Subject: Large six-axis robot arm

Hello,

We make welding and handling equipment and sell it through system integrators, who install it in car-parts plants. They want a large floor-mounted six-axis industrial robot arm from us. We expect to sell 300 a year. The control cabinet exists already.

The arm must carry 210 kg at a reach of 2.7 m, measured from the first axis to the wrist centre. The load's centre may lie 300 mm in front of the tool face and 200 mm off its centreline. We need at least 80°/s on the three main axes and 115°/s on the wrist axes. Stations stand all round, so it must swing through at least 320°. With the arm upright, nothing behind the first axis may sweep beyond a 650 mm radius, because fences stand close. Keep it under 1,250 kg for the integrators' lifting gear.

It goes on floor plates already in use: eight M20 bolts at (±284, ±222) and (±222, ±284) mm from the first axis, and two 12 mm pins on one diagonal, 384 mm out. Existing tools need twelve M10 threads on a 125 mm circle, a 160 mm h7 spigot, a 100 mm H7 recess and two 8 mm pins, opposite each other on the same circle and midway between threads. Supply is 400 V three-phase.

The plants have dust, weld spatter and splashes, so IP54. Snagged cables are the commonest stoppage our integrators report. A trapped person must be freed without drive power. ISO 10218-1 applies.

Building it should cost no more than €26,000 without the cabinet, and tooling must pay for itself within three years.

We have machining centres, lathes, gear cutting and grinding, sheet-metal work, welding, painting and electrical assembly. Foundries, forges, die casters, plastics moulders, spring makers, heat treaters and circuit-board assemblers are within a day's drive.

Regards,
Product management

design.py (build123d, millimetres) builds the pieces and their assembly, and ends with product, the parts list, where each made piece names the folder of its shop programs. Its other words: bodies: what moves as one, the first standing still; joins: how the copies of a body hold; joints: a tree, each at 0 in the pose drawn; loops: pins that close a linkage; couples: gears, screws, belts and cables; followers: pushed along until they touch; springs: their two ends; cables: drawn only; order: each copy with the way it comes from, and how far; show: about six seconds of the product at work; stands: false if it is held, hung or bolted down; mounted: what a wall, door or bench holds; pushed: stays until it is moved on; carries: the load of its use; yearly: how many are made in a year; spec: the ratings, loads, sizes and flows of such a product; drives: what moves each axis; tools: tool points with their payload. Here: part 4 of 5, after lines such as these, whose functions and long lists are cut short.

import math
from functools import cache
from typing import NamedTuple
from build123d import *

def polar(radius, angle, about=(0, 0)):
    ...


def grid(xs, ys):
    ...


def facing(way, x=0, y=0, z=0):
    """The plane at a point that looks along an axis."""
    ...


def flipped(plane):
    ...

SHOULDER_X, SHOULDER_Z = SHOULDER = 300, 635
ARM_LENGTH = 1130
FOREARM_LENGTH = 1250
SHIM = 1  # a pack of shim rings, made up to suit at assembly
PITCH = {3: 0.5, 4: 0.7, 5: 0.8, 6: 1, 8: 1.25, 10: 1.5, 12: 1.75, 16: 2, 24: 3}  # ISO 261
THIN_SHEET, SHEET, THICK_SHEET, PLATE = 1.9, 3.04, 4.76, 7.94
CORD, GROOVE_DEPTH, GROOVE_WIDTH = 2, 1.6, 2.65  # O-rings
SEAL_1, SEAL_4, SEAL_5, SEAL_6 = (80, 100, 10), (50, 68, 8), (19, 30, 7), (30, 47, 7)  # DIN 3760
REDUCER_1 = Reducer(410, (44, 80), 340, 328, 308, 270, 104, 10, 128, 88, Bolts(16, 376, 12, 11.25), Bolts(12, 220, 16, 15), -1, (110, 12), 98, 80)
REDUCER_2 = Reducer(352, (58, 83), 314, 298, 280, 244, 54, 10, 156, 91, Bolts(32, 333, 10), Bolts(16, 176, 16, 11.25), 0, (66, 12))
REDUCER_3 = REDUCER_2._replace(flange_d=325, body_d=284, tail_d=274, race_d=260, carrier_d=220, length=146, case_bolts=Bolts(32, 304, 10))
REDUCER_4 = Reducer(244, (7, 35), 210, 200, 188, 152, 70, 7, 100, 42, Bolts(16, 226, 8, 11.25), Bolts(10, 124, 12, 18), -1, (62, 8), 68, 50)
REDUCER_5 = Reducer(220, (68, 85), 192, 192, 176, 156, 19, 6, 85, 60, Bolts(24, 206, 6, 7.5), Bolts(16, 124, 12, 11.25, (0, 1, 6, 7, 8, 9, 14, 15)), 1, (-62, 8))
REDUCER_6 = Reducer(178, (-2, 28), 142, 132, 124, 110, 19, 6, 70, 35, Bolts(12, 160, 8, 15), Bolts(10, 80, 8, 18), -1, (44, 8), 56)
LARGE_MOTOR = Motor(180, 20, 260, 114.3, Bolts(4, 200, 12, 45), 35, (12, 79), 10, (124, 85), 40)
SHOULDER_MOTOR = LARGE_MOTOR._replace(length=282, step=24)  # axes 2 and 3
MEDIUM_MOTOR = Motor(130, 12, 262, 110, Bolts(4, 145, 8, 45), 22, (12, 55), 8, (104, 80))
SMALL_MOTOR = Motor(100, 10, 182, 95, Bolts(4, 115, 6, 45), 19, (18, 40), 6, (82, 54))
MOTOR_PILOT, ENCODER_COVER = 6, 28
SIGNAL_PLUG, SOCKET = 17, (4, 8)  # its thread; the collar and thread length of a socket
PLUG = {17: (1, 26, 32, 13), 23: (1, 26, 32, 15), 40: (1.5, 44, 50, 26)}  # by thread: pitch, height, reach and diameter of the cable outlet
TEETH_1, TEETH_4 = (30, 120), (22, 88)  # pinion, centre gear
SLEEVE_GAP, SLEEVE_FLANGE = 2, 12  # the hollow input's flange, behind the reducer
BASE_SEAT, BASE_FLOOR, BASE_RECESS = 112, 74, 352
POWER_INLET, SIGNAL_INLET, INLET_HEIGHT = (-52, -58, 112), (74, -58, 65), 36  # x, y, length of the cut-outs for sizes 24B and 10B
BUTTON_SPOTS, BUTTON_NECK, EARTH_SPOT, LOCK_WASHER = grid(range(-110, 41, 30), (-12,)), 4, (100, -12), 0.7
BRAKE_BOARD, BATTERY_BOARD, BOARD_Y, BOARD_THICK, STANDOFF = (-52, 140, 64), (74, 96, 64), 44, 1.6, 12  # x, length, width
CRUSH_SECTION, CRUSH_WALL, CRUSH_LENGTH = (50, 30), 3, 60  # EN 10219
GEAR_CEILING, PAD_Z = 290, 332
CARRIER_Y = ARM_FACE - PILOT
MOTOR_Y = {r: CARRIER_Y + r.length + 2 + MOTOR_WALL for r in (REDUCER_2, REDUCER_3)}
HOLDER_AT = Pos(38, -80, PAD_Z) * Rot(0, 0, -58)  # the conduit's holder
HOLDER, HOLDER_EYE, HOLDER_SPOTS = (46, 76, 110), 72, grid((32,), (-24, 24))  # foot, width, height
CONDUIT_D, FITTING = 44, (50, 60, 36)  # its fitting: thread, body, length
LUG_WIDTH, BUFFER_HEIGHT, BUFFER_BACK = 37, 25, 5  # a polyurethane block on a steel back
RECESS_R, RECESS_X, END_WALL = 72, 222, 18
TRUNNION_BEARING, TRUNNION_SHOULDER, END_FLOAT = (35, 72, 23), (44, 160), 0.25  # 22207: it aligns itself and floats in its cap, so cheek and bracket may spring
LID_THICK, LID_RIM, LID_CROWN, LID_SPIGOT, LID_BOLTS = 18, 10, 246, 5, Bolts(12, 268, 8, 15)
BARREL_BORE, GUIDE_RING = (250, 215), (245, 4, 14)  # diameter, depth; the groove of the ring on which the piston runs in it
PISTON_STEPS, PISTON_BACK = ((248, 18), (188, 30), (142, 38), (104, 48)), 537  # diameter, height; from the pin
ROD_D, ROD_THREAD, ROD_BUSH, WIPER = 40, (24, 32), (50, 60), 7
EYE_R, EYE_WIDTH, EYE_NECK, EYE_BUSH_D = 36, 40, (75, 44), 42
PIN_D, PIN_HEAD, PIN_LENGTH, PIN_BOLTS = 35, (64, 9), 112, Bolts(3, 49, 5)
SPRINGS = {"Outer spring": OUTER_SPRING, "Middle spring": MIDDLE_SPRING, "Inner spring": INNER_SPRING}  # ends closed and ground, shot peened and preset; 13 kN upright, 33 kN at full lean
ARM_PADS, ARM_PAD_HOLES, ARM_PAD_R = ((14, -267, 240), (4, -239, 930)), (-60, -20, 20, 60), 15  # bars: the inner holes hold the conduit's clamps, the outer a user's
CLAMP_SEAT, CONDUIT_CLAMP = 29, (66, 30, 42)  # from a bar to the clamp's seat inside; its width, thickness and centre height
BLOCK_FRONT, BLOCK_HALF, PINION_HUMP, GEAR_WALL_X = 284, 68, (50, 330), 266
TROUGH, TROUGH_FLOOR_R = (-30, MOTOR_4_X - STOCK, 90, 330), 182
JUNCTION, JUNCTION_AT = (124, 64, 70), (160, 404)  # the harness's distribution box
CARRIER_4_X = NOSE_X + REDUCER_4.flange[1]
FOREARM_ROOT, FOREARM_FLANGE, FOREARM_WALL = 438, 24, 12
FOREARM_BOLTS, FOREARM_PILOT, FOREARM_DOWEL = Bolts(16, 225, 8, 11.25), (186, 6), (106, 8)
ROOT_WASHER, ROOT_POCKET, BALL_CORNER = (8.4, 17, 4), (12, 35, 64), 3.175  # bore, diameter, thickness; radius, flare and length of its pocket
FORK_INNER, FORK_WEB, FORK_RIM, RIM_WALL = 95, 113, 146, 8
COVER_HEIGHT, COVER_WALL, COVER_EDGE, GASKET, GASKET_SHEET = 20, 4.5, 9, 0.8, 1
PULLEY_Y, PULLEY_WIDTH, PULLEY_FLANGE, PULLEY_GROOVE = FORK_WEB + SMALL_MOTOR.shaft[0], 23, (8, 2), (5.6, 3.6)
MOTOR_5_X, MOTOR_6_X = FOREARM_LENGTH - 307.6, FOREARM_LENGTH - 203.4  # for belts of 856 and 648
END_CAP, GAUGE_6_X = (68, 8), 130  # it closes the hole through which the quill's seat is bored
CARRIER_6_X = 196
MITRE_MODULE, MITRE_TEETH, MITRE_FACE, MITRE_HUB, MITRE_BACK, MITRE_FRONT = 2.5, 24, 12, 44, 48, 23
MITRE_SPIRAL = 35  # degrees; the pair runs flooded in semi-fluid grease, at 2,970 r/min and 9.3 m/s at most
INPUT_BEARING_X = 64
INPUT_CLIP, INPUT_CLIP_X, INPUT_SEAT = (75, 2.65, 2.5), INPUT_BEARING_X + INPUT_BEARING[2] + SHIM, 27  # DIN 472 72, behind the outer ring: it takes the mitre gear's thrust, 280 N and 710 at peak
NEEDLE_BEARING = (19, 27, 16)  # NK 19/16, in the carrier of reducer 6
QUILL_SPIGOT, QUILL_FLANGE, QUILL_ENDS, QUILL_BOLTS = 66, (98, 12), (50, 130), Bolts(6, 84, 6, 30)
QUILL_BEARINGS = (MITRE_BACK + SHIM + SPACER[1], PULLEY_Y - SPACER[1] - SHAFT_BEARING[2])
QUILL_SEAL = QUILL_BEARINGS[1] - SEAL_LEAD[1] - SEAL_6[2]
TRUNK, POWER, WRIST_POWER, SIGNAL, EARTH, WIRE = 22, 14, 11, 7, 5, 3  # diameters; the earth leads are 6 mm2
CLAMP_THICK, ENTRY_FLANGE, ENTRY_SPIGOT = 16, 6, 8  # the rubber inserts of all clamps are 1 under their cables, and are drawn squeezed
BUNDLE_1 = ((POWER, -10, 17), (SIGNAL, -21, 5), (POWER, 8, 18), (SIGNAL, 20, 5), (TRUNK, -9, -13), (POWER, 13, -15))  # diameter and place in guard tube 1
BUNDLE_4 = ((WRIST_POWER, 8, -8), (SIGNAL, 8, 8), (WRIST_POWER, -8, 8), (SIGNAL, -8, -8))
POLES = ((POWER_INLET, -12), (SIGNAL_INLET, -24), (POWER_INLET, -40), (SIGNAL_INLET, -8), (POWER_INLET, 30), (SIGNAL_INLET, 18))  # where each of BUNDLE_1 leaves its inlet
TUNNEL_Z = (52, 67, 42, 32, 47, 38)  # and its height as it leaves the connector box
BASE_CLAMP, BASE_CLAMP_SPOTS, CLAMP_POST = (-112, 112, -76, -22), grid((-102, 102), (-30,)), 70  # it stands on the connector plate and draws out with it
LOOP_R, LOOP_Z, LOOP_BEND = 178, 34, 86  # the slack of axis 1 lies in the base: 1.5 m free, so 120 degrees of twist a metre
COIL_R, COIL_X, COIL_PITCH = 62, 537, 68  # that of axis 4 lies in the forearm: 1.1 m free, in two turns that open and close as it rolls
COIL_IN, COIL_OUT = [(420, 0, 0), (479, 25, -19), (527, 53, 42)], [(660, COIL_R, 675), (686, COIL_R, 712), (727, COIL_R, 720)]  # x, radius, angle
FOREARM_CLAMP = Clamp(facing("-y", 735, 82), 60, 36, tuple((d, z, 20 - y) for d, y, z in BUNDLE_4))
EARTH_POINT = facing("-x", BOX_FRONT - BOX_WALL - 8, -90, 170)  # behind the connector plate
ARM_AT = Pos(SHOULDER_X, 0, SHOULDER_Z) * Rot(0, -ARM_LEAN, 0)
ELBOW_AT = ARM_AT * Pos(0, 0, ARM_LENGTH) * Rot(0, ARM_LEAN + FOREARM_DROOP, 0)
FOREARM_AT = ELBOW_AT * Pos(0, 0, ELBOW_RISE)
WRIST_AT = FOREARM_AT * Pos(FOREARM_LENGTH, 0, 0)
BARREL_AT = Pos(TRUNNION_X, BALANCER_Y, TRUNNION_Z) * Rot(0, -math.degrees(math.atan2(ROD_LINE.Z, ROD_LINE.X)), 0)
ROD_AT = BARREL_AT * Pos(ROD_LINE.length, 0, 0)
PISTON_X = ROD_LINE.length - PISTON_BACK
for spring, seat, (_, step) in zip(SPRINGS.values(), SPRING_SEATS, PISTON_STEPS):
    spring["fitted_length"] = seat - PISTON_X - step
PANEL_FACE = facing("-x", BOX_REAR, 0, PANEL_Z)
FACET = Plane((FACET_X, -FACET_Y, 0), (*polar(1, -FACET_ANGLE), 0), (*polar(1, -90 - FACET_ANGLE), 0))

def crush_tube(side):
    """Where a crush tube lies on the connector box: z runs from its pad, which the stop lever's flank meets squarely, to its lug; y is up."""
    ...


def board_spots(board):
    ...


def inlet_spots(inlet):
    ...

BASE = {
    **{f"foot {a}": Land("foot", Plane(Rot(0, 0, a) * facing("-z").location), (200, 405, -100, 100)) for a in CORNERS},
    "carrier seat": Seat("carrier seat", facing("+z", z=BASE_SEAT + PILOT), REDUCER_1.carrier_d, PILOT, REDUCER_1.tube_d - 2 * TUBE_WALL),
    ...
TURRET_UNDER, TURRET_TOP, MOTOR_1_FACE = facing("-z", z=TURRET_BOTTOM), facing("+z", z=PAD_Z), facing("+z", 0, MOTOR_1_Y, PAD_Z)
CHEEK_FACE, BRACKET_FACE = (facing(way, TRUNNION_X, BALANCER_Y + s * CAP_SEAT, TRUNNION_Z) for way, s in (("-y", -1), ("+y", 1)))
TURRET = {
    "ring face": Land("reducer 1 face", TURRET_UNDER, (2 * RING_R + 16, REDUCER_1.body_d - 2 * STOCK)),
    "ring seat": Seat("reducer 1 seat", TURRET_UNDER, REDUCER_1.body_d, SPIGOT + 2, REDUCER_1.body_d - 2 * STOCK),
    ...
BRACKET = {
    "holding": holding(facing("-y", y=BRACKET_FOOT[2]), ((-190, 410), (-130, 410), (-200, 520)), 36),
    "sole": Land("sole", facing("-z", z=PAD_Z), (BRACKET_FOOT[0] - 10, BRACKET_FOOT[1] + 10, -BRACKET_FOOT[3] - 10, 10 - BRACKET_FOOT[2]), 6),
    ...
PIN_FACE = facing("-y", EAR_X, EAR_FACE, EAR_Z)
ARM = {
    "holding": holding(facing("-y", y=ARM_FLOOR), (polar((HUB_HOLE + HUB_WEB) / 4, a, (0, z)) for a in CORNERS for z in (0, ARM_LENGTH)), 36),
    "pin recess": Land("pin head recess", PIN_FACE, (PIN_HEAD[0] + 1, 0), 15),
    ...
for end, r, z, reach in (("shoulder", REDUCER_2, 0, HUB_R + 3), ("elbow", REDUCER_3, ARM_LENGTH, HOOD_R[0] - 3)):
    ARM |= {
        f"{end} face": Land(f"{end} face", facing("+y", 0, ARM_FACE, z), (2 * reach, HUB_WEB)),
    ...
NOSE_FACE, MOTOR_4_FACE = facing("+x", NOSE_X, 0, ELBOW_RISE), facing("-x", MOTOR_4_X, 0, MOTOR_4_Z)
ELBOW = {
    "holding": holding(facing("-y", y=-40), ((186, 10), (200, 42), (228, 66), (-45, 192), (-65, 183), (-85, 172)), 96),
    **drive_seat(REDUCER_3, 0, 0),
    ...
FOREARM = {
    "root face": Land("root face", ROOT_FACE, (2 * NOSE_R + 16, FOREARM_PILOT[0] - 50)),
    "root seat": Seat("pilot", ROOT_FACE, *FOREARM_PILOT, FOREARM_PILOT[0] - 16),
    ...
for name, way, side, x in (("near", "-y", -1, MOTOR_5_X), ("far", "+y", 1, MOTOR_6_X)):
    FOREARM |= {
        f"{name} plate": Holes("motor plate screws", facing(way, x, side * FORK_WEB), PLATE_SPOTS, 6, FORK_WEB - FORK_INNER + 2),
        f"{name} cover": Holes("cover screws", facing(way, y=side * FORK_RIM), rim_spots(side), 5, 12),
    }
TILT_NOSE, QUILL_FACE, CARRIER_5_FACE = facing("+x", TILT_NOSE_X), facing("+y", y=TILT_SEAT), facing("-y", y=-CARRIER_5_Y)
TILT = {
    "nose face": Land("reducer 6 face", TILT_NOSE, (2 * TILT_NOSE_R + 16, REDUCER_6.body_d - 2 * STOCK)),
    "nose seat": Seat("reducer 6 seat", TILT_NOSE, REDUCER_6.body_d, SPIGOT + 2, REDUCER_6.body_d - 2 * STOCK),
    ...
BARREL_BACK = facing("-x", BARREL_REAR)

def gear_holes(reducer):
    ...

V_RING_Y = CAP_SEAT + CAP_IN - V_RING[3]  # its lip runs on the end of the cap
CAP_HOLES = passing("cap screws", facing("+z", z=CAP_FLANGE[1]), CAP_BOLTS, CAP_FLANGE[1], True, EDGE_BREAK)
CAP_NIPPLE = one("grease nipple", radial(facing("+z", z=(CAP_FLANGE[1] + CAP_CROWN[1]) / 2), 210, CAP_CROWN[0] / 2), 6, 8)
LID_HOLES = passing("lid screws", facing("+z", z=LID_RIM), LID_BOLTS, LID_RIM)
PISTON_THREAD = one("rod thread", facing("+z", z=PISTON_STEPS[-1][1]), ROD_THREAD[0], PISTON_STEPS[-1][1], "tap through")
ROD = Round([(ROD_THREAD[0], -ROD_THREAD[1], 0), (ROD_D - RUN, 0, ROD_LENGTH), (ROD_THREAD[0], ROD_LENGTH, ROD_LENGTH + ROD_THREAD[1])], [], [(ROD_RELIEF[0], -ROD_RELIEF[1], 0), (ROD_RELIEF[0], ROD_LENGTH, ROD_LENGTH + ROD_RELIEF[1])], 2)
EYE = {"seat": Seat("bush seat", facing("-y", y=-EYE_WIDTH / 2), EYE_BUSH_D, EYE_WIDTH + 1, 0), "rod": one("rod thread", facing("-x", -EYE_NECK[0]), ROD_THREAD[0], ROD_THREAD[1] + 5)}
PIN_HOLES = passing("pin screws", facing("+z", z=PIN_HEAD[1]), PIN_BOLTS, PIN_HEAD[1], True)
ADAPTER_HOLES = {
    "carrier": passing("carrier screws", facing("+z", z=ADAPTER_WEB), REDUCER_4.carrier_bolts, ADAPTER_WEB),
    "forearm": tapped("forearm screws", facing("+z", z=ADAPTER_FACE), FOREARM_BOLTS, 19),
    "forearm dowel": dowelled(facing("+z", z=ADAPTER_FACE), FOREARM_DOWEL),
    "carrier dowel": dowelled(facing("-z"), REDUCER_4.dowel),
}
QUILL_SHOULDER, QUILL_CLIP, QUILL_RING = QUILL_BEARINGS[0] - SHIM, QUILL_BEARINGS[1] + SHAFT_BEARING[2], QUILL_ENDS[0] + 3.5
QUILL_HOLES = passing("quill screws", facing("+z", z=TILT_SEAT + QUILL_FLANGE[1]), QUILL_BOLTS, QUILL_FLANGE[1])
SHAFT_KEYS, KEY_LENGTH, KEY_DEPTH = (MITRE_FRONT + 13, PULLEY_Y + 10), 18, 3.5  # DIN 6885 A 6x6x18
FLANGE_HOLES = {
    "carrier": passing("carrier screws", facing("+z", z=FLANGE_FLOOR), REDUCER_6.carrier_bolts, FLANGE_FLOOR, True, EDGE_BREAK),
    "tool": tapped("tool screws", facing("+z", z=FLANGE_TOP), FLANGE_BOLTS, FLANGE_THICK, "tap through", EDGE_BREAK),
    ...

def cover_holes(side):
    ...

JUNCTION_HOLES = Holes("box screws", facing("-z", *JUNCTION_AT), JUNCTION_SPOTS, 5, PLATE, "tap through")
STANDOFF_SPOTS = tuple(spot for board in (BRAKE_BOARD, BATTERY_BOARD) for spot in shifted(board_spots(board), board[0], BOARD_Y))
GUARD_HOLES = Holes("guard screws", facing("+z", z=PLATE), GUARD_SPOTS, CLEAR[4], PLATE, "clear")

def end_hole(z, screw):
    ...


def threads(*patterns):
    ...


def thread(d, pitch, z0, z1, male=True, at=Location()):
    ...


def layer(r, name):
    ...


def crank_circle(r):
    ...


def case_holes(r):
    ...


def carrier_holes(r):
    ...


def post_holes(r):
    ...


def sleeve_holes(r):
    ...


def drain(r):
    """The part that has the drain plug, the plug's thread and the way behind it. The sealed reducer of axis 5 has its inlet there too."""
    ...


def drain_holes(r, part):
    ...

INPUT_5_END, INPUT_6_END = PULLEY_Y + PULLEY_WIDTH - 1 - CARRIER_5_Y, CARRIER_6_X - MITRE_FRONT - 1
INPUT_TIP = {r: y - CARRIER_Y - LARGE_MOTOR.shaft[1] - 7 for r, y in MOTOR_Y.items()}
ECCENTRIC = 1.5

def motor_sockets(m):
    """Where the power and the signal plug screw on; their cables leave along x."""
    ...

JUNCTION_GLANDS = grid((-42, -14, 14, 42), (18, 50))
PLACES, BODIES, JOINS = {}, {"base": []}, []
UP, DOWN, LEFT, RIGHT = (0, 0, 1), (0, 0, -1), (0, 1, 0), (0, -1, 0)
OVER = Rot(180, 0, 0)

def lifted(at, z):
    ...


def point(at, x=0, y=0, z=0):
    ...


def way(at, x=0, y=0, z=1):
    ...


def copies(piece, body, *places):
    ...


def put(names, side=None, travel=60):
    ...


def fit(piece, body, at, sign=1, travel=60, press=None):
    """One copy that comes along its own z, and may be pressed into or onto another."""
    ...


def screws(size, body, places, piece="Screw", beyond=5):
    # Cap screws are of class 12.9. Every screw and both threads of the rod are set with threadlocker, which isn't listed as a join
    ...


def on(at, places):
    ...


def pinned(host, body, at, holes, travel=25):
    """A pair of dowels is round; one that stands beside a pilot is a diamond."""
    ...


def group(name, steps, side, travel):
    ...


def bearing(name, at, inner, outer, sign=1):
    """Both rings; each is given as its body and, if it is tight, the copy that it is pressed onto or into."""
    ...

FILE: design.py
def reducer(size, r, at, case, carrier, shaft, turn=0):
    names = copies(f"Reducer {size} case", case, at) + copies(f"Reducer {size} carrier", carrier, at) + copies(f"Reducer {size} input", shaft, at * Rot(0, 0, turn))
    names += copies(f"Reducer {size} seal", case, lifted(at, layer(r, "seal")[1]) * OVER) + copies(f"Reducer {size} main bearing", case, *(lifted(at, layer(r, name)[0]) for name in ("bearing", "second bearing")))
    names += copies(f"Reducer {size} disc", carrier, *(at * Pos(s * ECCENTRIC, 0, layer(r, name)[0]) for s, name in ((1, "disc"), (-1, "second disc"))))
    names += copies(f"Reducer {size} crank", carrier, *(at * Pos(s * crank_circle(r), 0) for s in (-1, 1)))
    if r is REDUCER_5:
        names += copies("Reducer 5 seal", case, lifted(at, layer(r, "second seal")[0])) + copies("Reducer 5 input seal", carrier, lifted(at, r.length - SEAL_5[2] - 1))
    if r is REDUCER_6:
        names += copies("Reducer 6 needle bearing", carrier, lifted(at, r.length - NEEDLE_BEARING[2]))
    part, plug, _ = drain(r)
    drains = [fit("Drain plug", case if part == "case" else carrier, at * place, 1, 10) for place in plug.places()]
    return [put(names), *drains, fit(f"O-ring {r.body_d}", case, lifted(at, r.groove), -1 if r.sunk > 0 else 1, 90)]


def motor(size, m, at, body, rotor, turn=0):
    names = [name for part in ("stator", "brake", "encoder") for name in copies(f"{size} motor {part}", body, at)]
    steps = [put(names + copies(f"{size} motor rotor", rotor, at * Rot(0, 0, turn)))]
    return steps if m is SMALL_MOTOR else [*steps, fit(f"O-ring {m.pilot_d:.0f}", body, lifted(at, MOTOR_PILOT / 2), 1, 90)]


def motor_screws(size, m, at, body):
    return screws(size, body, [at * Pos(x, y, -m.flange) * OVER for x, y in m.bolts.spots])


def plugs(axis, m, at, body, turns):
    PLUGS[axis] = [(d, at * socket * Rot(0, 0, turn)) for d, socket, turn in zip((m.plug, SIGNAL_PLUG), motor_sockets(m), turns)]
    return [fit(PLUG_NAMES[d], body, place, 1, 20) for d, place in PLUGS[axis]]


def end_screw(washer, thickness, size, body, at):
    """It keeps a keyed wheel on its shaft, and is drawn up to 2 kN."""
    return [fit(washer, body, at, 1, 20), screws(size, body, [lifted(at, thickness)], "Button screw")]


def fittings(table, body, at):
    """The buffers and grease plugs of a casting."""
    steps = []
    for holes_name, holes in table.items():
        if holes.name == "buffer screws":
            steps += [fit(holes_name.rpartition(" ")[0].capitalize(), body, at * holes.face.location, 1, 14), screws("M6x16", body, on(at, holes.places(BUFFER_BACK)), beyond=BUFFER_HEIGHT)]
        elif holes.name in ("buffer", "grease plug"):
            steps.append(fit(holes.name.capitalize(), body, at * holes.face.location, 1, 14))
    return steps


def hollow_drive(axis, r, at, carrier, turn):
    top = lifted(at * Rot(0, 0, turn), r.length + SLEEVE_GAP + SLEEVE_FLANGE)
    return [fit(f"Centre gear {axis}", f"centre gear {axis}", top), screws("M8x20", f"centre gear {axis}", on(top, gear_holes(r).heads())), fit(f"Guard tube {axis}", carrier, at, -1, 240, f"Reducer {axis} carrier-1"),
            fit(f"O-ring {r.recess_d}", carrier, lifted(at, GROOVE_WIDTH / 2), -1, 20)]


PLUGS, PLUG_NAMES = {}, {LARGE_MOTOR.plug: "Large power plug", SMALL_MOTOR.plug: "Power plug", SIGNAL_PLUG: "Signal plug"}
REDUCER_1_AT = facing("+z", z=BASE_SEAT).location
REDUCER_2_AT, REDUCER_3_AT = (ARM_AT * facing("+y", 0, CARRIER_Y, z).location for z in (0, ARM_LENGTH))
CASE_2_AT, CASE_3_AT = facing("+y", SHOULDER_X, CARRIER_Y, SHOULDER_Z).location, ELBOW_AT * facing("+y", y=CARRIER_Y).location
REDUCER_4_AT = FOREARM_AT * facing("-x", CARRIER_4_X).location
REDUCER_5_AT = WRIST_AT * CARRIER_5_FACE.location
REDUCER_6_AT = WRIST_AT * facing("-x", CARRIER_6_X).location
MOTOR_1_AT = flipped(MOTOR_1_FACE).location * Rot(0, 0, 90)
MOTOR_2_AT = flipped(TURRET["motor"].face).location * Rot(0, 0, 90)
MOTOR_3_AT = ELBOW_AT * flipped(ELBOW["motor"].face).location
MOTOR_4_AT = ELBOW_AT * flipped(MOTOR_4_FACE).location * Rot(0, 0, 90)
PLATE_5_AT, PLATE_6_AT = (FOREARM_AT * FOREARM[name].face.location for name in ("near plate", "far plate"))
NEAR_AT, FAR_AT = (FOREARM_AT * facing(side).location for side in ("-y", "+y"))
QUILL_AT = WRIST_AT * facing("+y").location
HALF_TOOTH = 180 / MITRE_TEETH
PANEL_AT = PANEL_FACE.offset(GASKET).location
FITTING_AT = HOLDER_AT * facing("+x", SHEET, 0, HOLDER_EYE).location
CONDUIT_CLAMPS_AT = [ARM_AT * facing("+y", x, y + CLAMP_SEAT, z).location for x, y, z in ARM_PADS]
BOX_PLATE_AT = ELBOW_AT * facing("-y", y=BLOCK_HALF + PLATE).location
JUNCTION_BOX_AT = BOX_PLATE_AT * JUNCTION_HOLES.face.location
BOARDS_AT = [PANEL_AT * Pos(board[0], BOARD_Y, THICK_SHEET - STANDOFF) * OVER for board in (BRAKE_BOARD, BATTERY_BOARD)]


def lever_stop(side, k):
    at = crush_tube(side)
    tube = [put(copies("Crush tube", "base", at)), fit("Lever pad", "base", at * OVER, 1, 10, f"Crush tube-{k}")]
    return [*group(f"stop {k}", tube, UP, 40), screws("M6x12", "base", BASE[f"tube {side}"].places(CRUSH_WALL), beyond=CRUSH_SECTION[1])]


def axis_1():
    pinion_at = lifted(MOTOR_1_AT, LARGE_MOTOR.shaft[0]) * Rot(0, 0, 180 / TEETH_1[0])
    return [
        *group("column", [
            put(copies("Turret", "turret", Location())),
            fit("Lip seal 1", "turret", Pos(0, 0, PAD_Z - TURRET["seal seat"].depth), press="Turret-1", travel=20),
            *fittings(TURRET, "turret", Location()),
            *group("reducer 1", [*reducer(1, REDUCER_1, REDUCER_1_AT, "turret", "base", "centre gear 1"), *hollow_drive(1, REDUCER_1, REDUCER_1_AT, "base", 0)], DOWN, 160),
            screws("M12x45", "turret", on(REDUCER_1_AT, case_holes(REDUCER_1).heads())),
            *group("foot", [put(copies("Base", "base", Location())), pinned("Base-1", "base", Location(), BASE["dowel"])], DOWN, 160),
            screws("M16x65", "base", BASE["carrier"].heads()),
            *lever_stop(-1, 1),
            *lever_stop(1, 2),
            fit("Stop lever", "stop lever", BASE["lever"].face.location),
            fit("Lever pin", "base", BASE["lever"].face.location, press="Base-1"),
            fit("Lock washer", "base", EARTH_POINT.location, 1, 80),
            screws("M6x12", "base", BASE["earth"].places(LOCK_WASHER), "Bright screw", 80),
            fit("Bottom gasket", "base", lifted(BASE["bottom"].face.location, -0.1)),
            fit("Bottom cover", "base", lifted(BASE["bottom"].face.location, GASKET)),
            screws("M4x8", "base", BASE["bottom"].places(GASKET + THIN_SHEET), "Button screw"),
            fit("Turret cable clamp", "turret", TURRET_TOP.location, 1, 20),
            screws("M6x16", "turret", TURRET["clamp"].places(ENTRY_FLANGE)),
        ], None, 0),
        *group("motor 1", [
            *motor("Large", LARGE_MOTOR, MOTOR_1_AT, "turret", "rotor 1", 180 / TEETH_1[0]),
            fit("Pinion 1", "rotor 1", pinion_at, 1, 80),
            *end_screw("Pinion washer 1", THICK_SHEET, "M10x25", "rotor 1", lifted(MOTOR_1_AT, LARGE_MOTOR.shaft[1] + 1)),
        ], UP, 110),
        motor_screws("M12x40", LARGE_MOTOR, MOTOR_1_AT, "turret"),
        *plugs(1, LARGE_MOTOR, MOTOR_1_AT, "turret", (0, 0)),
        fit("Conduit holder", "turret", HOLDER_AT, 1, 20),
        screws("M6x12", "turret", TURRET["holder"].places(SHEET)),
        fit("Conduit fitting", "turret", FITTING_AT, 1, 20),
        fit("Conduit nut", "turret", lifted(FITTING_AT, -SHEET) * OVER, 1, 15),
    ]


def main_drive(axis, r, size, m, case_at, carrier_at, motor_at, body):
    """Axes 2 and 3: the case is screwed to the casting, and the motor goes in with the reducer's input gear keyed and screwed to its shaft."""
    steps = reducer(axis, r, carrier_at, body, "lower arm", f"rotor {axis}")
    PLACES[f"Reducer {axis} case"][-1] = case_at
    PLACES[f"Reducer {axis} input"][-1] = gear_at = lifted(motor_at, MOTOR_Y[r] - CARRIER_Y) * OVER
    gear = [put([steps[0]["put"].pop(2)], RIGHT, 80), screws("M10x25", f"rotor {axis}", [lifted(gear_at, INPUT_TIP[r]) * OVER], "Button screw")]
    return [
        *group(f"reducer {axis}", steps, RIGHT, 170),
        screws("M10x45", body, on(case_at, case_holes(r).heads())),
        *group(f"motor {axis}", [*motor(size, m, motor_at, body, f"rotor {axis}"), *gear], LEFT, 110),
        motor_screws("M12x35", m, motor_at, body),
        *plugs(axis, m, motor_at, body, (180, 180) if axis == 2 else (0, 0)),
    ]


def arm_hub(end):
    cover_at = ARM_AT * ARM[f"{end} cover"].face.location
    return [
        screws("M16x50", "lower arm", on(ARM_AT, ARM[end].heads())),
        fit("Hub cover", "lower arm", cover_at, 1, 150),
        screws("M6x10", "lower arm", on(ARM_AT, ARM[f"{end} cover"].places(THIN_SHEET)), "Button screw"),
    ]


def axis_2():
    arm = [put(copies("Lower arm", "lower arm", ARM_AT)), *(pinned("Lower arm-1", "lower arm", ARM_AT, ARM[f"{end} dowel"]) for end in ("shoulder", "elbow"))]
    return [*main_drive(2, REDUCER_2, "Shoulder", SHOULDER_MOTOR, CASE_2_AT, REDUCER_2_AT, MOTOR_2_AT, "turret"), *group("arm", arm, RIGHT, 25), *arm_hub("shoulder")]

def balancer():
    along = BARREL_AT * facing("+x").location
    piston_at, lid_at, pin_at = lifted(along, PISTON_X), BARREL_AT * BARREL_BACK.location, ARM_AT * PIN_FACE.location
    steps = [
        put(copies("Balancer barrel", "balancer barrel", BARREL_AT)),
        fit("Rod bush", "balancer barrel", lifted(along, RECESS_X - WIPER - ROD_BUSH[1]), 1, 120, "Balancer barrel-1"),
        fit("Rod wiper", "balancer barrel", lifted(along, RECESS_X) * OVER, -1, 60, "Balancer barrel-1"),
        *(fit(name, "balancer barrel", lifted(piston_at, step), -1, 460) for name, (_, step) in zip(SPRINGS, PISTON_STEPS)),
        *group("piston", [
            put(copies("Piston", "balancer rod", piston_at)),
            fit("Guide ring", "balancer rod", lifted(piston_at, GUIDE_RING[1]), -1, 20),
            fit("Rod", "balancer rod", lifted(piston_at, PISTON_STEPS[-1][1])),
        ], way(along, z=-1), 580),
        *group("eye", [put(copies("Rod eye", "balancer rod", ROD_AT)), fit("Eye bush", "balancer rod", ROD_AT * facing("+y", y=-EYE_WIDTH / 2).location, -1, 50, "Rod eye-1")], way(along), 60),
        fit("Balancer lid", "balancer barrel", lid_at),
        screws("M8x25", "balancer barrel", on(lid_at, LID_HOLES.heads()), "Painted screw"),
        fit("Breather", "balancer barrel", lifted(lid_at, LID_THICK), 1, 14),
        *(fit("V-ring", "balancer barrel", lifted(BARREL_AT * facing(side).location, V_RING_Y), 1, 40, "Balancer barrel-1") for side in ("-y", "+y")),
        *(bearing("Trunnion bearing", lifted(BARREL_AT * facing(side).location, TRUNNION_SHOULDER[1]), ("balancer barrel", "Balancer barrel-1"), ("turret",)) for side in ("-y", "+y")),
    ]
    order = [
        {"group": "balancer", "steps": steps},
        {"put": ["@balancer"], "turn": {"at": point(BARREL_AT), "axis": list(LEFT), "angle": 16}, "path": [[0, 36, 0], [-350, 0, 350]]},
        {"put": copies("Balancer bracket", "turret", Location()), "path": [[0, 40, 0], [-300, 0, 0]]},
        pinned("Turret-1", "turret", Location(), TURRET["dowels"], 75),
        screws("M16x70", "turret", BRACKET["foot"].heads()),
    ]
    for side, face in (("outer", CHEEK_FACE), ("inner", BRACKET_FACE)):
        cap = [put(copies("Trunnion cap", "turret", face.location)), fit("Grease nipple", "turret", face.location * CAP_NIPPLE.face.location, 1, 10)]
        order += [*group(f"{side} cap", cap, way(face.location), 35), screws("M6x16", "turret", on(face.location, CAP_HOLES.heads()), "Painted screw")]
    felts = copies("Felt ring", "lower arm", *(lifted(ROD_AT * facing(side).location, EYE_WIDTH / 2) for side in ("-y", "+y")))
    return [*order, put(felts, way(ARM_AT, z=-1), 90), fit("Balancer pin", "lower arm", pin_at, 1, 130), screws("M5x12", "lower arm", on(pin_at, PIN_HOLES.heads()), "Painted screw"), fit("Grease plug", "lower arm", lifted(pin_at, PIN_HEAD[1]), 1, 14)]


def elbow():
    forward, adapter_at = way(REDUCER_4_AT, z=-1), REDUCER_4_AT * OVER
    turn, clamp_at = 180 / TEETH_4[0], ELBOW_AT * ELBOW["clamp"].face.location
    steps = [
        put(copies("Elbow housing", "elbow", ELBOW_AT)),
        {"put": copies("Elbow cable clamp", "elbow", clamp_at), "path": [[20 * step for step in way(clamp_at)], [250 * step for step in way(ELBOW_AT)]]},
        screws("M6x16", "elbow", on(ELBOW_AT, ELBOW["clamp"].places(ENTRY_FLANGE))),
        fit("Lip seal 4", "elbow", FOREARM_AT * facing("-x", GEAR_WALL_X).location, -1, 130, "Elbow housing-1"),
        *main_drive(3, REDUCER_3, "Shoulder", SHOULDER_MOTOR, CASE_3_AT, REDUCER_3_AT, MOTOR_3_AT, "elbow"),
        *fittings(ELBOW, "elbow", ELBOW_AT),
        *group("reducer 4", [*reducer(4, REDUCER_4, REDUCER_4_AT, "elbow", "forearm", "centre gear 4"), *hollow_drive(4, REDUCER_4, REDUCER_4_AT, "forearm", 0)], forward, 150),
        screws("M8x35", "elbow", on(REDUCER_4_AT, case_holes(REDUCER_4).heads())),
        *group("adapter", [put(copies("Forearm adapter", "forearm", adapter_at)), *(pinned("Forearm adapter-1", "forearm", adapter_at, ADAPTER_HOLES[f"{side} dowel"]) for side in ("carrier", "forearm"))], forward, 30),
        screws("M12x40", "forearm", on(adapter_at, ADAPTER_HOLES["carrier"].heads())),
        *group("motor 4", [
            *motor("Medium", MEDIUM_MOTOR, MOTOR_4_AT, "elbow", "rotor 4", turn),
            fit("Pinion 4", "rotor 4", lifted(MOTOR_4_AT, MEDIUM_MOTOR.shaft[0]) * Rot(0, 0, turn)),
            *end_screw("Pinion washer 4", THICK_SHEET, "M8x20", "rotor 4", lifted(MOTOR_4_AT, MEDIUM_MOTOR.shaft[1] + 1)),
        ], way(MOTOR_4_AT, z=-1), 90),
        motor_screws("M8x25", MEDIUM_MOTOR, MOTOR_4_AT, "elbow"),
        *plugs(4, MEDIUM_MOTOR, MOTOR_4_AT, "elbow", (0, 0)),
        fit("Box plate", "elbow", BOX_PLATE_AT, -1, 30),
        screws("M8x20", "elbow", on(ELBOW_AT, ELBOW["plate"].places(PLATE)), "Button screw"),
        fit("Junction box", "elbow", JUNCTION_BOX_AT),
        screws("M5x10", "elbow", on(BOX_PLATE_AT, JUNCTION_HOLES.places(4)), beyond=JUNCTION[2]),
    ]
    return [*group("elbow", steps, LEFT, 40), *arm_hub("elbow")]


def conduit_clamps():
    """One goes in through each window; they keep the slack of axes 2 and 3 apart, and the conduit off the windows' rims."""
    steps = []
    for at, (_, _, z), side in zip(CONDUIT_CLAMPS_AT, ARM_PADS, (-1, 1)):
        path = [[length * step for step in way(ARM_AT, *move)] for length, move in ((2, LEFT), (130, (0, 0, side)), (150, RIGHT))]
        steps += [{"put": copies("Conduit clamp", "lower arm", at), "path": path}, screws("M6x35", "lower arm", on(ARM_AT, ARM[f"clamp {z}"].heads()), "Painted screw")]
    return steps


def pulley(piece, body, at):
    return fit(piece, body, lifted(at, PULLEY_Y), 1, 40)


def wrist():
    """A shim behind each mitre gear sets contact and backlash, and one at an outer ring takes the end play out of each shaft."""
    forward, flange_at = way(REDUCER_6_AT, z=-1), REDUCER_6_AT * OVER
    mitre_at = lifted(REDUCER_6_AT * Rot(0, 0, HALF_TOOTH), CARRIER_6_X) * OVER
    reducer_6 = reducer(6, REDUCER_6, REDUCER_6_AT, "tilt housing", "flange", "input 6", HALF_TOOTH)
    input_6 = [
        put([reducer_6[0]["put"].pop(2)]),
        bearing("Input bearing", lifted(mitre_at, INPUT_BEARING_X), ("input 6", "Reducer 6 input-1"), ("tilt housing",), -1),
        fit("Setting shim", "input 6", lifted(mitre_at, INPUT_BEARING_X - SHIM), -1),
        fit("Input sleeve", "input 6", mitre_at, -1),
        fit("Mitre gear", "input 6", mitre_at, -1),
        *end_screw("Mitre washer", SHEET, "M6x16", "input 6", lifted(mitre_at, MITRE_FRONT) * OVER),
    ]
    head = [
        put(copies("Tilt housing", "tilt housing", WRIST_AT)),
        *fittings(TILT, "tilt housing", WRIST_AT),
        fit("End cap", "tilt housing", lifted(REDUCER_5_AT, -END_CAP[1] - 1), press="Tilt housing-1"),
        pinned("Tilt housing-1", "tilt housing", WRIST_AT, TILT["dowel"]),
        *group("input shaft", input_6, forward, 170),
        fit("Bearing shim", "tilt housing", lifted(mitre_at, INPUT_CLIP_X - SHIM), 1, 90),
        fit("Input circlip", "tilt housing", lifted(mitre_at, INPUT_CLIP_X), 1, 90),
        *group("reducer 6", reducer_6, forward, 60),
        screws("M8x35", "tilt housing", on(REDUCER_6_AT, case_holes(REDUCER_6).heads())),
        *group("flange", [put(copies("Tool flange", "flange", flange_at)), pinned("Tool flange-1", "flange", flange_at, FLANGE_HOLES["dowel"])], forward, 30),
        screws("M8x25", "flange", on(flange_at, FLANGE_HOLES["carrier"].heads())),
    ]
    keys = copies("Key", "mitre shaft", *(QUILL_AT * Pos(SMALL_MOTOR.shaft_d / 2 - KEY_DEPTH, 0, z) for z in SHAFT_KEYS))
    rings = ("mitre shaft", "Mitre shaft-1"), ("tilt housing",)
    shaft = [put(copies("Mitre shaft", "mitre shaft", QUILL_AT)), bearing("Mitre bearing", lifted(QUILL_AT, QUILL_BEARINGS[0]), *rings, -1)]
    quill = [
        put(copies("Quill", "tilt housing", QUILL_AT)),
        fit(f"O-ring {QUILL_SPIGOT}", "tilt housing", lifted(QUILL_AT, QUILL_RING), -1, 20),
        fit("Setting shim", "tilt housing", lifted(QUILL_AT, QUILL_SHOULDER), 1, 90),
        *group("mitre shaft", shaft, LEFT, 120),
        fit("Lip seal 6", "tilt housing", lifted(QUILL_AT, QUILL_SEAL), press="Quill-1"),
        bearing("Shaft bearing", lifted(QUILL_AT, QUILL_BEARINGS[1]), *rings),
        fit("Inner circlip", "tilt housing", lifted(QUILL_AT, QUILL_CLIP)),
        *(fit("Shaft spacer", "mitre shaft", lifted(QUILL_AT, z), sign) for z, sign in ((MITRE_BACK + SHIM, -1), (QUILL_CLIP, 1))),
        fit("Gear shim", "mitre shaft", lifted(QUILL_AT, MITRE_BACK), -1),
        put(keys, way(QUILL_AT, 1, 0, 0), 10),
        fit("Left mitre gear", "mitre shaft", QUILL_AT, -1),
        *end_screw("Mitre washer", SHEET, "M6x16", "mitre shaft", lifted(QUILL_AT, MITRE_FRONT) * OVER),
    ]
    return [
        *group("head", head, forward, 240),
        *group("reducer 5", reducer(5, REDUCER_5, REDUCER_5_AT, "forearm", "tilt housing", "input 5"), RIGHT, 110),
        screws("M6x25", "forearm", on(REDUCER_5_AT, case_holes(REDUCER_5).heads())),
        screws("M12x90", "tilt housing", on(REDUCER_5_AT, carrier_holes(REDUCER_5).heads())),
        fit("Cover post", "forearm", REDUCER_5_AT * post_holes(REDUCER_5)[0].places()[0], 1, 30),
        {"group": "quill", "steps": quill},
        {"put": ["@quill"], "path": [[0, 8, 0], [0, 142, 0]], "lead": -360, "at": point(QUILL_AT)},  # the spiral teeth turn a degree a millimetre as they go into mesh
        screws("M6x25", "tilt housing", on(QUILL_AT, QUILL_HOLES.heads())),
        bearing("Support bearing", lifted(QUILL_AT, FORK_INNER), ("tilt housing", "Quill-1"), ("forearm",)),
        fit("Outer circlip", "tilt housing", lifted(QUILL_AT, FORK_WEB)),
    ]


def belt_drive(axis, name, side, side_at, plate_at, motor_x, driven, turns):
    """A motor on its slotted plate, both pulleys, the belt and the rims that keep it on."""
    wheels = [("Small pulley", f"rotor {axis}", side_at * Pos(motor_x, 0)), ("Large pulley", driven, side_at * Pos(FOREARM_LENGTH, 0))]
    unit = [*motor("Small", SMALL_MOTOR, plate_at, "forearm", f"rotor {axis}"), fit("Motor plate", "forearm", plate_at), motor_screws("M6x16", SMALL_MOTOR, plate_at, "forearm")]
    seats = on(FOREARM_AT, FOREARM[f"{name} plate"].places(PLATE))
    return [
        *group(f"motor {axis}", unit, way(side_at), 260),
        put(copies("Washer M6", "forearm", *seats), way(side_at), 40),
        screws("M6x25", "forearm", [lifted(at, 1.6) for at in seats]),
        *plugs(axis, SMALL_MOTOR, plate_at, "forearm", turns),
    ], [
        *(pulley(*wheel) for wheel in wheels),
        fit(f"Belt {axis}", "forearm", lifted(side_at, PULLEY_Y + PULLEY_FLANGE[1] + 0.5), 1, 40),
        *(step for _, body, at in wheels for step in end_screw("Pulley rim", SHEET, "M6x12", body, lifted(at, PULLEY_Y + PULLEY_WIDTH))),
        fit("Cover gasket" if side < 0 else "Far cover gasket", "forearm", lifted(side_at, FORK_RIM - 0.1)),
        fit("Wrist cover" if side < 0 else "Far wrist cover", "forearm", lifted(side_at, FORK_RIM + GASKET)),
        screws("M5x25", "forearm", on(lifted(side_at, FORK_RIM + GASKET), cover_holes(side).heads()), "Bright screw"),
    ]


def root_screw(at, x, y):
    """It is laid alongside the forearm's tube, slid through its hardened washer and drawn up to 30 N m, which puts 110 MPa on the seat."""
    pieces = (("Root washer", 0, 2), ("Painted screw M8x45", ROOT_WASHER[2], 50))
    return [{"put": copies(piece, "forearm", lifted(at, z)), "path": [[travel * step for step in way(at)], [110 * step for step in way(at, x, -y, 0)]]} for piece, z, travel in pieces]


def forearm():
    blanks = copies("Blanking plug", "forearm", *on(FOREARM_AT, FOREARM["holding"].places()))
    JOINS.extend([name, "Forearm-1", "press"] for name in blanks)
    steps = [put(copies("Forearm", "forearm", FOREARM_AT)), put(blanks, way(FOREARM_AT, 1, 0, 0), 260), *fittings(FOREARM, "forearm", FOREARM_AT), *wrist()]
    motor_5, belt_5 = belt_drive(5, "near", -1, NEAR_AT, PLATE_5_AT, MOTOR_5_X, "input 5", (180, 180))
    motor_6, belt_6 = belt_drive(6, "far", 1, FAR_AT, PLATE_6_AT, MOTOR_6_X, "mitre shaft", (115, -115))
    return [
        *group("forearm", [*steps, *motor_5, *motor_6, *belt_5, *belt_6], way(FOREARM_AT, 1, 0, 0), 30),
        *(step for at, spot in zip(FOREARM["root"].places(-FOREARM_FLANGE), FOREARM_BOLTS.spots) for step in root_screw(FOREARM_AT * at * OVER, *spot)),
        fit("Forearm cable clamp", "forearm", FOREARM_AT * FOREARM_CLAMP.face.location, 1, 240),
        screws("M6x45", "forearm", on(FOREARM_AT, FOREARM["clamp"].places(FOREARM_CLAMP.height)), beyond=200),
        fit("Access gasket", "forearm", FOREARM_AT * FACET.offset(-0.1).location),
        fit("Access plate", "forearm", FOREARM_AT * FACET.offset(GASKET).location),
        screws("M4x8", "forearm", on(FOREARM_AT, FOREARM["access"].places(GASKET + THIN_SHEET)), "Button screw"),
    ]


def connector_panel():
    outside, posts = lifted(PANEL_AT, THICK_SHEET), [PANEL_AT * Pos(*spot) * OVER for spot in BASE_CLAMP_SPOTS]
    standoffs = copies("Standoff", "base", *(outside * Pos(*spot) * OVER for spot in STANDOFF_SPOTS))
    JOINS.extend([name, "Connector plate-1", "press"] for name in standoffs)
    steps = [
        put(copies("Connector plate", "base", PANEL_AT)),
        put(standoffs, way(PANEL_AT), 20),
        *(fit("Clamp stud", "base", lifted(at, -THICK_SHEET), -1, 20, "Connector plate-1") for at in posts),
        fit("Earth stud", "base", outside * Pos(*EARTH_SPOT) * OVER, -1, 20, "Connector plate-1"),
        fit("Lock washer", "base", PANEL_AT * Pos(*EARTH_SPOT) * OVER, 1, 20),
        fit("Earth nut", "base", PANEL_AT * Pos(*EARTH_SPOT, -LOCK_WASHER) * OVER, 1, 20),
        put(copies("Brake release button", "base", *(PANEL_AT * Pos(*spot, BUTTON_NECK) for spot in BUTTON_SPOTS)), way(PANEL_AT, z=-1), 20),
        put(copies("Button nut", "base", *(outside * Pos(*spot) for spot in BUTTON_SPOTS)), way(PANEL_AT), 20),
        fit("Button guard", "base", outside, 1, 20),
        screws("M4x12", "base", on(outside, GUARD_HOLES.places()), "Button screw"),
    ]
    for name, inlet in (("Power inlet", POWER_INLET), ("Signal inlet", SIGNAL_INLET)):
        at = outside * Pos(*inlet[:2])
        steps += [fit(name, "base", at, 1, 25), screws("M4x8", "base", [at * Pos(x, y, 4) for x, y in inlet_spots(inlet)], "Button screw")]
    for name, board, at in zip(("Brake board", "Battery board"), (BRAKE_BOARD, BATTERY_BOARD), BOARDS_AT):
        steps += [fit(name, "base", at, 1, 25), screws("M3x8", "base", [at * Pos(x, y, BOARD_THICK) for x, y in board_spots(board)], "Button screw")]
    steps += [fit("Clamp post", "base", at, 1, 20) for at in posts]
    steps += [fit("Base cable clamp", "base", lifted(PANEL_AT, -CLAMP_POST - CLAMP_THICK), -1, 20), screws("M6x25", "base", [lifted(at, CLAMP_POST + CLAMP_THICK) for at in posts])]
    return [fit("Panel gasket", "base", lifted(PANEL_FACE.location, -0.1)), *group("panel", steps, way(PANEL_AT), 120), screws("M6x12", "base", BASE["panel"].places(GASKET + THICK_SHEET))]


ORDER = [*axis_1(), *axis_2(), *balancer(), *elbow(), *conduit_clamps(), *forearm(), *connector_panel()]


HERE = Location()
SUPPLY_TERMINAL, BRAKE_TERMINAL, BUTTON_TERMINALS, BATTERY_TERMINAL = (-58, 0), (-3, -24), grid(range(-36, 55, 18), (21,)), (0, 24)  # pin 1 of each, on its board


def via(body, at, *spots):
    """Points of a cable in a link's frame: x, y, z and, where it is guided, its direction."""
    return [[body, point(at, *spot[:3]), *([way(at, *spot[3:])] if spot[3:] else [])] for spot in spots]


def cable(d, *runs, finish="black rubber"):
    return {"d": d, "finish": finish, "through": [spot for run in runs for spot in run]}


def into_plug(body, axis, k, rise=0):
    d, at = PLUGS[axis][k]
    _, height, reach, outlet = PLUG[d]
    return via(body, at, (reach, 0, height - outlet / 2 - 0.5, -1, 0, rise))


def from_inlet(inlet, x, y=0):
    return via("base", PANEL_AT, (inlet[0] + x, inlet[1] + y, THICK_SHEET - 16, 0, 0, -1))


def through_clamp(body, at, clamp, k):
    _, y, z = clamp.ways[k]
    return via(body, at * clamp.face.location, *((side * CLAMP_THICK / 2, y, z, 1, 0, 0) for side in (-1, 1)))


def up_axis_1(k):
    """From an inlet through the clamp, once round the base and up the guard tube through the turret's clamp; between the two the cable twists."""
    (_, x, y), (inlet, pole) = BUNDLE_1[k], POLES[k]
    clamp = via("base", PANEL_AT, *((inlet[0] + pole, inlet[1], -z, *DOWN) for z in (CLAMP_POST, CLAMP_POST + CLAMP_THICK)))
    arcs = [((0, 0), LOOP_R, range(105, -91, -39)), ((-LOOP_BEND, -LOOP_BEND), LOOP_BEND, range(-135, -271, -45))]
    loop = [(*polar(radius + y, a, centre), LOOP_Z - x, *polar(1, a - 90), 0) for centre, radius, angles in arcs for a in angles]
    tunnel = (-200, 30 + y - 0.4 * (inlet[0] + pole), TUNNEL_Z[k])
    bend = [(u, y, z) for u, z in (polar(LOOP_BEND + x, a, (-LOOP_BEND, LOOP_Z + LOOP_BEND)) for a in (-60, -30))]
    return from_inlet(inlet, pole) + clamp + via("base", HERE, tunnel, *loop, *bend, (x, y, LOOP_Z + LOOP_BEND, *UP)) + via("turret", HERE, (x, y, PAD_Z - ENTRY_SPIGOT, *UP), (x, y, PAD_Z + ENTRY_FLANGE, *UP))


def from_box(gland):
    x, z = JUNCTION_GLANDS[gland]
    return via("elbow", JUNCTION_BOX_AT, (x, JUNCTION[1] / 2 + 10, z, 0, 1, 0))


def along_axis_4(k):
    """From the elbow's clamp through the guard tube and round the coil to the forearm's."""
    _, y, z = BUNDLE_4[k]
    stations = [*COIL_IN, *((COIL_X + COIL_PITCH * angle / 360, COIL_R, angle) for angle in range(90, 631, 45)), *COIL_OUT]
    line = [Vector(x, *polar(radius, angle)) for x, radius, angle in stations]
    coil = [point(Plane(here, (0, *polar(1, angle)), after - before).location, y, z) for before, here, after, (*_, angle) in zip(line, line[1:], line[2:], stations[1:])]
    run = via("elbow", FOREARM_AT, *((TROUGH[1] + x, y, z, 1, 0, 0) for x in (-ENTRY_FLANGE, ENTRY_SPIGOT))) + via("forearm", FOREARM_AT, (line[0].X, y, z, 1, 0, 0), *coil)
    return run + through_clamp("forearm", FOREARM_AT, FOREARM_CLAMP, k)


def onto_board(k, x, y):
    return via("base", BOARDS_AT[k], (x, y, BOARD_THICK, *DOWN))


CABLES = [
    cable(POWER, up_axis_1(0), via("turret", HERE, (-22, 25, 420), (-78, 44, 510)), into_plug("turret", 1, 0)),
    cable(SIGNAL, up_axis_1(1), via("turret", HERE, (-38, 8, 430), (-72, 46, 542)), into_plug("turret", 1, 1)),
    cable(POWER, up_axis_1(2), via("turret", HERE, (21, 23, 370), (62, 40, 387), (112, 84, 392), (170, 245, 425), (214, 323, 530)), into_plug("turret", 2, 0)),
    cable(SIGNAL, up_axis_1(3), via("turret", HERE, (28, 9, 357), (66, 30, 367), (118, 92, 374), (172, 268, 405), (214, 359, 520)), into_plug("turret", 2, 1)),
    cable(TRUNK, up_axis_1(4), via("turret", HERE, (1, -30, 385)), via("turret", FITTING_AT, (-8, 0, 6, *UP))),
    cable(POWER, up_axis_1(5), via("turret", HERE, (23, -31, 385)), via("turret", FITTING_AT, (11, 0, 6, *UP))),
    cable(
        CONDUIT_D,
        via("turret", FITTING_AT, (0, 0, 6, *UP), (0, 0, FITTING[2] + 20, *UP)),
        via("turret", HERE, (162, -226, 422), (247, -288, 505)),
        via("lower arm", ARM_AT, (-20, -280, 13), (12, -218, 125)),
        *(via("lower arm", at, (0, 0, CONDUIT_CLAMP[2], *RIGHT)) for at in CONDUIT_CLAMPS_AT),
        via("lower arm", ARM_AT, (-6, -190, 1030), (-40, -252, 1168)),
        via("elbow", ELBOW_AT, (-229, -205, 174), (-288, -112, 328), (-238, -10, 422), (-125, 75, 452)),
        via("elbow", JUNCTION_BOX_AT, (-JUNCTION[0] / 2 - 14, 0, JUNCTION[2] / 2 + 4, 1, 0, 0)),
        finish="#6f6f6b plastic",
    ),
    cable(POWER, from_box(7), via("elbow", ELBOW_AT, (198, 190, 240), (140, 298, 112)), into_plug("elbow", 3, 0)),
    cable(SIGNAL, from_box(5), via("elbow", ELBOW_AT, (174, 205, 240), (130, 331, 114)), into_plug("elbow", 3, 1)),
    cable(WRIST_POWER, from_box(3), via("elbow", ELBOW_AT, (136, 122, 280), (84, 104, 236)), into_plug("elbow", 4, 0)),
    cable(SIGNAL, from_box(1), via("elbow", ELBOW_AT, (108, 126, 290), (52, 116, 240)), into_plug("elbow", 4, 1)),
    cable(WRIST_POWER, from_box(4), via("elbow", ELBOW_AT, (172, 86, 258), (180, 40, 204)), along_axis_4(0), into_plug("forearm", 5, 0, 0.35)),
    cable(WRIST_POWER, from_box(2), via("elbow", ELBOW_AT, (146, 86, 268), (170, 34, 222)), along_axis_4(2), via("forearm", FOREARM_AT, (820, 2, 44), (900, -66, 76), (990, -80, 80)), into_plug("forearm", 6, 0)),
    cable(SIGNAL, from_box(0), via("elbow", ELBOW_AT, (120, 84, 262), (160, 30, 204)), along_axis_4(3), via("forearm", FOREARM_AT, (820, 2, -44), (900, -66, -74), (996, -82, -76)), into_plug("forearm", 6, 1)),
    cable(SIGNAL, from_box(6), via("elbow", ELBOW_AT, (202, 86, 262), (198, 36, 222)), along_axis_4(1), into_plug("forearm", 5, 1, 0.35)),
    cable(WIRE, from_inlet(POWER_INLET, -34, 13), via("base", PANEL_AT, (-96, 0, -45)), onto_board(0, *SUPPLY_TERMINAL)),
    cable(SIGNAL, from_inlet(POWER_INLET, -24, 12), via("base", PANEL_AT, (-66, 10, -62)), onto_board(0, *BRAKE_TERMINAL)),
    cable(WIRE, from_inlet(SIGNAL_INLET, 0, 12), via("base", PANEL_AT, (74, -14, -36)), onto_board(1, *BATTERY_TERMINAL)),
    *(cable(WIRE, via("base", PANEL_AT, (x, y, BUTTON_NECK - 19, *DOWN), ((x + BRAKE_BOARD[0] + pin[0]) / 2, 4, -36)), onto_board(0, *pin)) for (x, y), pin in zip(BUTTON_SPOTS, BUTTON_TERMINALS)),
    cable(EARTH, from_inlet(POWER_INLET, 50, 13), via("base", PANEL_AT, (50, -24, -48), (*EARTH_SPOT, THICK_SHEET - 16, *UP)), finish="green plastic"),
    cable(EARTH, via("base", PANEL_AT, (*EARTH_SPOT, THICK_SHEET - 16, *DOWN), (60, -4, -76), (-50, 4, -90), (-84, 38, -92), (-50, 72, -94)), via("base", EARTH_POINT.location, (-5, 0, 4, 1, 0, 0)), finish="green plastic"),
    cable(EARTH, via("elbow", JUNCTION_BOX_AT, (JUNCTION[0] / 2, 0, 24, 1, 0, 0)), via("elbow", ELBOW_AT * ELBOW["plate"].places(PLATE)[-1], (-5, -5, 3, 1, 1, 0)), finish="green plastic"),
]


# ---------------------------------------------------------------- Product
WHITE, BLUE, BLACK, IVORY = "#e6e4e6 gloss paint", "#14507f gloss paint", "blackened steel", "#e3ded2 plastic"
IRON, ALUMINIUM, C45, ALLOY, MILD = "ductile iron", "aluminium A356", "steel C45", "alloy steel 42CrMo4", "mild steel S235"
MADE = {
    (IRON, WHITE): ["Base", "Turret", "Balancer bracket", "Balancer barrel", "Lower arm", "Elbow housing", "Tilt housing"],
    (ALUMINIUM, WHITE): ["Forearm"],
    (ALUMINIUM, BLUE): ["Wrist cover", "Far wrist cover"],
    (C45, WHITE): ["Trunnion cap", "Balancer lid", "Forearm adapter", "Stop lever"],
    (C45, BLACK): ["Piston", "Rod eye", "Quill", "Shaft spacer", "Input sleeve", "Guard tube 1", "Guard tube 4", "Lever pin"],
    (C45, "chrome"): ["Rod"],
    (ALLOY, BLACK): ["Tool flange", "Mitre shaft"],
    (ALLOY, WHITE): ["Balancer pin"],
    ("case-hardening steel 16MnCr5", "steel"): ["Pinion 1", "Pinion 4", "Centre gear 1", "Centre gear 4"],
    ("phosphor bronze", "bronze"): ["Eye bush"],
    ("spring steel", BLACK): list(SPRINGS),
    ("aluminium 7075-T6", "aluminium"): ["Small pulley", "Large pulley"],
    (MILD, WHITE): ["Hub cover", "Connector plate", "Button guard", "Box plate", "Conduit holder"],
    ("structural steel S355", WHITE): ["Crush tube"],
    (MILD, "zinc steel"): ["Motor plate", "Pulley rim", "Mitre washer", "Pinion washer 1", "Pinion washer 4", "Bottom cover"],
    ("stainless steel 304", "polished stainless steel"): ["Access plate"],
    ("rubber NBR", "black rubber"): ["Cover gasket", "Far cover gasket", "Panel gasket", "Access gasket", "Bottom gasket"],
    ("FR4", "green plastic"): ["Brake board", "Battery board"],
}
PIECES = {name: {"folder": name.lower().replace(" ", "_"), "material": material, "finish": finish} for (material, finish), names in MADE.items() for name in names}

PIECES["Rod"]["threads"] = [thread(ROD_THREAD[0], PITCH[ROD_THREAD[0]], *step[1:]) for step in ROD.outside[::2]]
PIECES["Piston"]["threads"], PIECES["Rod eye"]["threads"] = threads(PISTON_THREAD), threads(EYE["rod"])


def buy(name, sold_as, material, finish, grams, **more):
    PIECES[name] = {"bought": sold_as, "material": material, "finish": finish, "grams": round(grams, 1), **more}


RATIO = {1: 37.5, 2: 200, 3: 180, 4: 32, 5: 183, 6: 81}
TILTING = {4: ", tilting moment 4900 N m"}
REDUCERS = (  # rated N m; kg of case, carrier, input, seal, and of each main bearing, disc and crank
    (1, REDUCER_1, 4400, (27, 39, 4, 0.3, 2.5, 6, 1.4)),
    (2, REDUCER_2, 6900, (20, 36, 0.7, 0.25, 2.4, 6, 1.6)),
    (3, REDUCER_3, 5600, (15, 28, 0.7, 0.2, 2.1, 4.9, 1.2)),
    (4, REDUCER_4, 1370, (6.3, 8.3, 1.8, 0.08, 0.9, 1.4, 0.3)),
    (5, REDUCER_5, 1400, (3.8, 7.7, 0.12, 0.05, 0.4, 1.3, 0.4)),
    (6, REDUCER_6, 620, (3.6, 3.4, 0.66, 0.02, 0.17, 0.5, 0.15)),
)
for size, r, rated, masses in REDUCERS:
    for part, kg in zip(("case", "carrier", "input", "seal", "main bearing", "disc", "crank"), masses):
        holes = post_holes(r) if part == "case" else [carrier_holes(r)] if part == "carrier" and r.sunk < 1 else [] if part != "input" or r in MOTOR_Y else [sleeve_holes(r) if r.tube_d else end_hole(INPUT_5_END if size == 5 else INPUT_6_END, 6)]
        buy(f"Reducer {size} {part}", f"{'hollow ' * bool(r.tube_d)}{'sealed ' * (r is REDUCER_5)}cycloidal reducer {rated} N m, {RATIO[size]}:1{TILTING.get(size, '')}", "rubber FKM" if part == "seal" else "steel",
            {"case": WHITE, "seal": "black rubber"}.get(part, "steel"), 1000 * kg, threads=threads(*holes, *drain_holes(r, part)[:1]))
PIECES["Reducer 5 input seal"] = PIECES["Reducer 5 seal"] | {"grams": 5}
PIECES["Reducer 6 needle bearing"] = PIECES["Reducer 6 main bearing"] | {"grams": 26}
MOTORS = (
    ("Shoulder", SHOULDER_MOTOR, "6.6 kW 42 N m, to 3000 r/min", 31),
    ("Large", LARGE_MOTOR, "5.5 kW 35 N m, to 3000 r/min", 27),
    ("Medium", MEDIUM_MOTOR, "3 kW 14.3 N m, to 3000 r/min", 14),
    ("Small", SMALL_MOTOR, "2 kW 6.4 N m, to 6000 r/min", 6.6),
)
for size, m, rating, kg in MOTORS:
    sockets = [thread(d, PLUG[d][0], 0, SOCKET[1], at=at) for at, d in zip(motor_sockets(m), (m.plug, SIGNAL_PLUG))]
    for part, share, finish, tapped_holes in (("stator", 0.62, "black paint", sockets), ("rotor", 0.26, "steel", threads(end_hole(m.shaft[1], m.end_screw))), ("brake", 0.11, "zinc steel", []), ("encoder", 0.01, "black plastic", [])):
        buy(f"{size} motor {part}", f"AC servo motor 400 V {rating}, with shaft seal, 24 V holding brake, absolute encoder and PTC thermal protector", "steel", finish, 1000 * kg * share, threads=tapped_holes)
for name, sold_as, grams in (("Trunnion bearing", "spherical roller bearing 22207", 440), ("Input bearing", "ball bearing 6306", 350), ("Support bearing", "ball bearing 6013-2RS", 440), ("Shaft bearing", "ball bearing 6204-2RS", 110), ("Mitre bearing", "ball bearing 6004", 70)):
    buy(f"{name} inner ring", sold_as, "steel", "steel", 0.3 * grams)
    buy(f"{name} outer ring", sold_as, "steel", "steel", 0.7 * grams)
for d in (*(r.body_d for r in (REDUCER_1, REDUCER_2, REDUCER_3, REDUCER_4, REDUCER_5, REDUCER_6)), LARGE_MOTOR.pilot_d, MEDIUM_MOTOR.pilot_d, REDUCER_1.recess_d, REDUCER_4.recess_d, QUILL_SPIGOT):
    PIECES[f"O-ring {d:.0f}"] = {"bought": f"ORING {d - 2 * GROOVE_DEPTH:.1f}x{CORD}"}
for name in PLACES:
    kind, _, size = name.rpartition(" ")
    if kind.lower().endswith("screw"):
        PIECES[name] = {"bought": f"{'ISO7380' if kind == 'Button screw' else 'ISO4762'} {size}", "finish": {"Screw": BLACK, "Painted screw": WHITE}.get(kind, "stainless steel")}
PIECES |= {name: {"bought": sold_as} for name, sold_as in {
    "Dowel 12": "ISO2338 12x24", "Washer M6": "ISO7089 M6",
    "Standoff": f"STANDOFF M3x{STANDOFF}", "Earth stud": "STUD M6x16", "Clamp stud": "STUD M6x16", "Earth nut": "ISO4032 M6"}.items()}
for d, grams in ((8, 5), (12, 17)):
    buy(f"Diamond dowel {d}", f"diamond locating pin {d}x{2 * d}, m6 shank, e7 head, hardened and ground", "steel", "steel", grams)
buy("Lip seal 1", "radial shaft seal DIN 3760 80x100x10", "rubber FKM", "black rubber", 40)
buy("Lip seal 4", "radial shaft seal DIN 3760 50x68x8", "rubber FKM", "black rubber", 20)
buy("Lip seal 6", "radial shaft seal DIN 3760 30x47x7", "rubber FKM", "black rubber", 12)
buy("End cap", "rubber-coated end cap 68x8", "rubber NBR", "black rubber", 35)
buy("V-ring", "V-ring seal VA-070", "rubber NBR", "black rubber", 6)
buy("Felt ring", "felt sealing ring DIN 5419 35x47", "felt", "grey felt", 1)
buy("Rod bush", "self-lubricating bronze bush with graphite plugs 40x50x60", "phosphor bronze", "bronze", 320)
buy("Rod wiper", "metal-cased rod wiper seal 40x50x7", "rubber NBR", "black rubber", 12)
buy("Guide ring", "split piston guide ring 250x245x9.7", "PTFE", "brown plastic", 55, flexible=True)
buy("Grease nipple", "grease nipple DIN 71412 A M6", "steel", "zinc steel", 3, threads=[thread(6, PITCH[6], 0, -5.5)])
buy("Drain plug", "socket taper plug M10", "steel", WHITE, 4, threads=[thread(10, PITCH[10], 0, -8)])
buy("Root washer", "hardened thick washer 8.4 x 17 x 4", "steel", WHITE, 5)
for name, hand in (("Mitre gear", "right"), ("Left mitre gear", "left")):
    buy(name, f"spiral mitre bevel gear, module 2.5, 24 teeth, {MITRE_SPIRAL} degrees {hand}-hand, hardened and ground", "steel", "steel", 290)
buy("Belt 5", "timing belt HTD 856-8M-20", "rubber CR", "black rubber", 95)
buy("Belt 6", "timing belt HTD 648-8M-20", "rubber CR", "black rubber", 72)
buy("Key", "parallel key DIN 6885 A 6x6x18", "steel", "steel", 5)
buy("Inner circlip", "circlip DIN 472 47x1.75", "spring steel", BLACK, 7, flexible=True)
buy("Input circlip", "circlip DIN 472 72x2.5", "spring steel", BLACK, 18, flexible=True)
buy("Outer circlip", "circlip DIN 471 65x2.5", "spring steel", BLACK, 19, flexible=True)
buy("Buffer", "polyurethane stop buffer 40 x 15 with M8 stud", "TPU", IVORY, 45, threads=[thread(8, PITCH[8], 0, -10)])
buy("Lever pad", "polyurethane stop pad 50 x 30 x 5 on a steel back with a tube plug", "TPU", IVORY, 105)
buy("Shoulder buffer", "polyurethane buffer block 36 x 80 x 25 on a steel back", "TPU", IVORY, 175)
